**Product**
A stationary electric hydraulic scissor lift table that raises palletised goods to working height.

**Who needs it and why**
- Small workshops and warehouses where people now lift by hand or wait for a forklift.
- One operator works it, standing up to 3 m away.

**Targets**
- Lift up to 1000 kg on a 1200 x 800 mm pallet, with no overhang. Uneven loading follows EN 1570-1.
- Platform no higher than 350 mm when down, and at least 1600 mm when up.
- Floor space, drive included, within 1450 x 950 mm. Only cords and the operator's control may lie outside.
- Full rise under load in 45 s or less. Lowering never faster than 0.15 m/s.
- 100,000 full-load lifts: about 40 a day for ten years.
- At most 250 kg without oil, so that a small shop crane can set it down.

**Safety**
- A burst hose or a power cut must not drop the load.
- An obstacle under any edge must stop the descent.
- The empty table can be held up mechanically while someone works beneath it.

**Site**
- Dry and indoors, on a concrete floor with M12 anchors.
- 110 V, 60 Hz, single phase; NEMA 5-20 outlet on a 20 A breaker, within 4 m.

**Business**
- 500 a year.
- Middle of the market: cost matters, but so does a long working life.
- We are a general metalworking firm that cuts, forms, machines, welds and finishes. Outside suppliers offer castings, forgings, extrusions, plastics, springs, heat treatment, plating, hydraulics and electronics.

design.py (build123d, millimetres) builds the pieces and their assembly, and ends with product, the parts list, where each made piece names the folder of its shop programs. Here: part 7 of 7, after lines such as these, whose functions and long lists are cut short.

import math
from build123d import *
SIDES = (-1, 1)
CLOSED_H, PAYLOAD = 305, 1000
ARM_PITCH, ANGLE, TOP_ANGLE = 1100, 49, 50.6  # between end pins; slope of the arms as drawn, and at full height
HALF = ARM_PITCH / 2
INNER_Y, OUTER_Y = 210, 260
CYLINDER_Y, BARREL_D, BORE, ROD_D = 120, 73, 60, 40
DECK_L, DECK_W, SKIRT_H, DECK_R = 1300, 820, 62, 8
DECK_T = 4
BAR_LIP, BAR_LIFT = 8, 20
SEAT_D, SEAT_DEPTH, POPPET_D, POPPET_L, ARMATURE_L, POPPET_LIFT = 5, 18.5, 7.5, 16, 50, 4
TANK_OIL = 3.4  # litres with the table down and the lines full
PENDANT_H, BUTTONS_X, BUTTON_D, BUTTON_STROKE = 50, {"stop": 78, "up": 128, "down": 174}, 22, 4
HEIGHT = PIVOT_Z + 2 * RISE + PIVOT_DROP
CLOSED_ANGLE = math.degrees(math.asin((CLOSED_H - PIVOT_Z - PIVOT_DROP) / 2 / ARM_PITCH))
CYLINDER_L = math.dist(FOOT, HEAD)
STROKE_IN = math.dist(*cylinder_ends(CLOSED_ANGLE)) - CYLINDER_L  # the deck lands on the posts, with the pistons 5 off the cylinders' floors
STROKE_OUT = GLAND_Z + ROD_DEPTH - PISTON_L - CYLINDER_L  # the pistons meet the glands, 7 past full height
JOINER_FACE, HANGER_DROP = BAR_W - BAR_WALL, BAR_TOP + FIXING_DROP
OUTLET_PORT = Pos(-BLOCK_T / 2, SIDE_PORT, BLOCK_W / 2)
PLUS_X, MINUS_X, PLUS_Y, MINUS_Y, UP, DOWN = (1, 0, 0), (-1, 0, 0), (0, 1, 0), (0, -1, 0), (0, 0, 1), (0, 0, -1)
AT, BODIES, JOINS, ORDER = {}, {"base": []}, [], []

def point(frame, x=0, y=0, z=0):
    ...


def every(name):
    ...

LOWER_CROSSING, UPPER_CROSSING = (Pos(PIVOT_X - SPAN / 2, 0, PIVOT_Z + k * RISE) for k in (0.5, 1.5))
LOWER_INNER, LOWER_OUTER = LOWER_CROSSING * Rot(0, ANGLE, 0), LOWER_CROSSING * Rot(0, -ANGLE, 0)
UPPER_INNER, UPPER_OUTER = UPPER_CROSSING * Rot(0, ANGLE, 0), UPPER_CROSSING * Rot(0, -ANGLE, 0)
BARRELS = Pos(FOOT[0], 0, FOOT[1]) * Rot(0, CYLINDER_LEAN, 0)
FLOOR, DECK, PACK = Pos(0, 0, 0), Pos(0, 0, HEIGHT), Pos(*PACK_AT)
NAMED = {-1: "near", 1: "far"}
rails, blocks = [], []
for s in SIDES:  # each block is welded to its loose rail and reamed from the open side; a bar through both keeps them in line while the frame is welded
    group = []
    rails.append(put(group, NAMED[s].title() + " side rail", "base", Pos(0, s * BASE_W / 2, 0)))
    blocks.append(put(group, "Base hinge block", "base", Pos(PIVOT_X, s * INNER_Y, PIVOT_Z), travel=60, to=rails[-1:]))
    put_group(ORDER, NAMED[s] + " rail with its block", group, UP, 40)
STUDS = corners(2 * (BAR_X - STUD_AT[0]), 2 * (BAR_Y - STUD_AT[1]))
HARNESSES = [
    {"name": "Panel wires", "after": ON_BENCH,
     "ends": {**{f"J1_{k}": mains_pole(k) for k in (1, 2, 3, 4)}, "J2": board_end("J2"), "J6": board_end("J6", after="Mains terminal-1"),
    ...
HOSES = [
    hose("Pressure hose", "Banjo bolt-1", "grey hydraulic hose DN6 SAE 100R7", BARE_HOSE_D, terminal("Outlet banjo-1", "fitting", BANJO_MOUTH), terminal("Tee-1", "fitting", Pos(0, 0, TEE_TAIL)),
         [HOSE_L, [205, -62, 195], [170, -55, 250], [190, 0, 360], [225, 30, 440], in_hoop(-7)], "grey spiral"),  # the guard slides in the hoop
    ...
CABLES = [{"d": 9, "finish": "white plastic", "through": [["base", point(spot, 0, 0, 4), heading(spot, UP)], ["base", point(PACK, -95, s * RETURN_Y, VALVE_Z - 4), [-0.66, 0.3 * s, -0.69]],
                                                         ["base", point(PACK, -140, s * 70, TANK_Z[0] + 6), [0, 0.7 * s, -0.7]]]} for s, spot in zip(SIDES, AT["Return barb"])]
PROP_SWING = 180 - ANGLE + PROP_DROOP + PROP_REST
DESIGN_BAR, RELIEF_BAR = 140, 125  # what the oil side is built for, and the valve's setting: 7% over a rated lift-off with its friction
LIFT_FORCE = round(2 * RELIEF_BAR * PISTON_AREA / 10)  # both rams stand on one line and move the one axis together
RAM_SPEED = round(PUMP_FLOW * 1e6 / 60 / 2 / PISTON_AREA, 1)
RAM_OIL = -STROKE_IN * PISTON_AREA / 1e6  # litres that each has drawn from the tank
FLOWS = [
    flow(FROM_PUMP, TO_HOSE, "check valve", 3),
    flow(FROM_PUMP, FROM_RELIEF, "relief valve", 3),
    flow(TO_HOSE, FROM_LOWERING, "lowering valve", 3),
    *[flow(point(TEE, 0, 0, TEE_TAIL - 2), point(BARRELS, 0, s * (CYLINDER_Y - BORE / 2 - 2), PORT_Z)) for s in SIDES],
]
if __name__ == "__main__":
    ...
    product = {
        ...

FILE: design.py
        "loops": [
            {"between": ["upper outer", "upper inner"], "at": point(UPPER_CROSSING), "axis": PLUS_Y},
            # Weight keeps the lower rollers on their open tracks; the upper ones are also caught by the hold down rails. Only the near two are listed, as slots
            {"between": ["base", "near lower roller"], "type": "slot", "at": point(LOWER_OUTER, -HALF, -OUTER_Y), "axis": PLUS_Y, "along": PLUS_X},
            {"between": ["platform", "near upper roller"], "type": "slot", "at": point(UPPER_INNER, -HALF, -INNER_Y), "axis": PLUS_Y, "along": PLUS_X},
            *[{"between": [f"{NAMED[s]} rod", "upper inner"], "at": point(BARRELS, 0, s * CYLINDER_Y, CYLINDER_L), "axis": PLUS_Y} for s in SIDES],  # spherical bearings
        ],
        "couples": [{"follows": "pump idler", "drive": "motor", "ratio": -1, "between": ["Pump idler-1", "Pump shaft-1"]}],
        "stops": [
            {"joint": "lift", "at": STROKE_IN, "between": ["Deck-1", "Post cap-1"]},
            {"joint": "lift", "at": STROKE_OUT, "between": ["Piston-1", "Cylinder gland-1"]},
            {"joint": "safety bar", "at": 0, "between": ["Fixing plate-1", "Buffer plate-1"]},
            {"joint": "safety bar", "at": BAR_LIFT, "between": ["Fixing plate-1", "Hanger stud-1"]},
            *[{"joint": f"{NAMED[s]} prop", "at": -PROP_SWING, "between": [prop, rail]} for s, prop, rail in zip(SIDES, every("Prop"), rails)],
        ],
        "followers": [
            {"joint": "limit rod", "between": ["Limit switch rod-1", "Prop-1"], "toward": -1},
            *[{"joint": f"bar switch {k}", "between": [f"Bar switch plunger-{k}", f"Switch finger-{k}"], "toward": -1} for k in (1, 2)],
        ],
        "springs": [{"copy": copy, "from": ["platform", point(DECK, x, y, -DECK_T)], "to": ["safety bar", point(DECK, x, y, -HANGER_DROP)]} for copy, (x, y) in zip(every("Bar spring"), STUDS)],
        "drives": [
            {"joint": "lift", "by": ["Barrel-1", "Piston rod-1"], "rated": LIFT_FORCE, "peak": LIFT_FORCE, "speed": RAM_SPEED, "brake": True},  # both rams as one drive, with the shut valves as its brake
            {"joint": "motor", "by": ["Motor housing-1", "Motor shaft-1"], "rated": 3.1, "peak": 6.5, "speed": 3400 * 6, "brake": False},
            {"joint": "lowering valve", "by": ["Lowering valve-1", "Lowering poppet-1"], "rated": 20, "peak": 30, "speed": 100, "brake": False},
        ],
        "tools": [{"on": "Deck-1", "at": point(DECK), "payload_kg": PAYLOAD}],
        "carries": [{"on": ["Deck-1"], "newtons": round(PAYLOAD * 9.81)}],
        "fills": [{"in": copy, "of": "mineral oil", "litres": round(litres, 2)} for copy, litres in (("Tank front-1", TANK_OIL - 2 * RAM_OIL), ("Barrel-1", RAM_OIL), ("Barrel-2", RAM_OIL))],
        "cables": CABLES,
        "harnesses": HARNESSES + HOSES,
        "order": ORDER,
        "show": [
            {"move": {"down button": BUTTON_STROKE, "lowering valve": POPPET_LIFT}, "seconds": 0.1},
            {"move": {"lift": STROKE_IN}, "seconds": 2.5},
            {"move": {"down button": 0, "lowering valve": 0, "up button": BUTTON_STROKE, "check valve": POPPET_LIFT}, "seconds": 0.2},
            {"move": {"lift": 0, "motor": 3600}, "seconds": 3},
            {"move": {"up button": 0, "check valve": 0}, "seconds": 0.1},
            {"move": {"safety bar": BAR_LIFT}, "seconds": 0.3},
            {"move": {"safety bar": 0}, "seconds": 0.3},
        ],
        "stands": False,
        "mounted": rails,
        "beside": every("Cord strap"),  # on the floor, round the cords' spare length
        "spec": {
            "size": [None, DECK_W, round(HEIGHT)],
            "grams": 289000,
            "volts": 110,
            "watts": 1100,
            "mates": [["Valve block-1", "G1/4 port", point(PACK * OUTLET_PORT), UP]],
            "work": [{"drive": "lift", "by": "fluid", "out": "base hinge", "travel": round(TOP_ANGLE - CLOSED_ANGLE, 1),
                      "newtons": round(PAYLOAD * 9.81 * 2 * ARM_PITCH), "rated": LIFT_FORCE}],
            "loads": [
                *[{"in": copy, "bar": DESIGN_BAR} for copy in every("Barrel")],
                # EN 1570-1: half the load spread over half the length, a third over half the width; each is listed at its middle
                *[{"on": "Deck-1", "newtons": round(PAYLOAD * 9.81 / share), "way": list(DOWN), "at": point(DECK, x, y)} for share, x, y in ((2, -DECK_L / 4, 0), (3, 0, DECK_W / 4))],
            ],
            "flows": FLOWS,
        },
    }
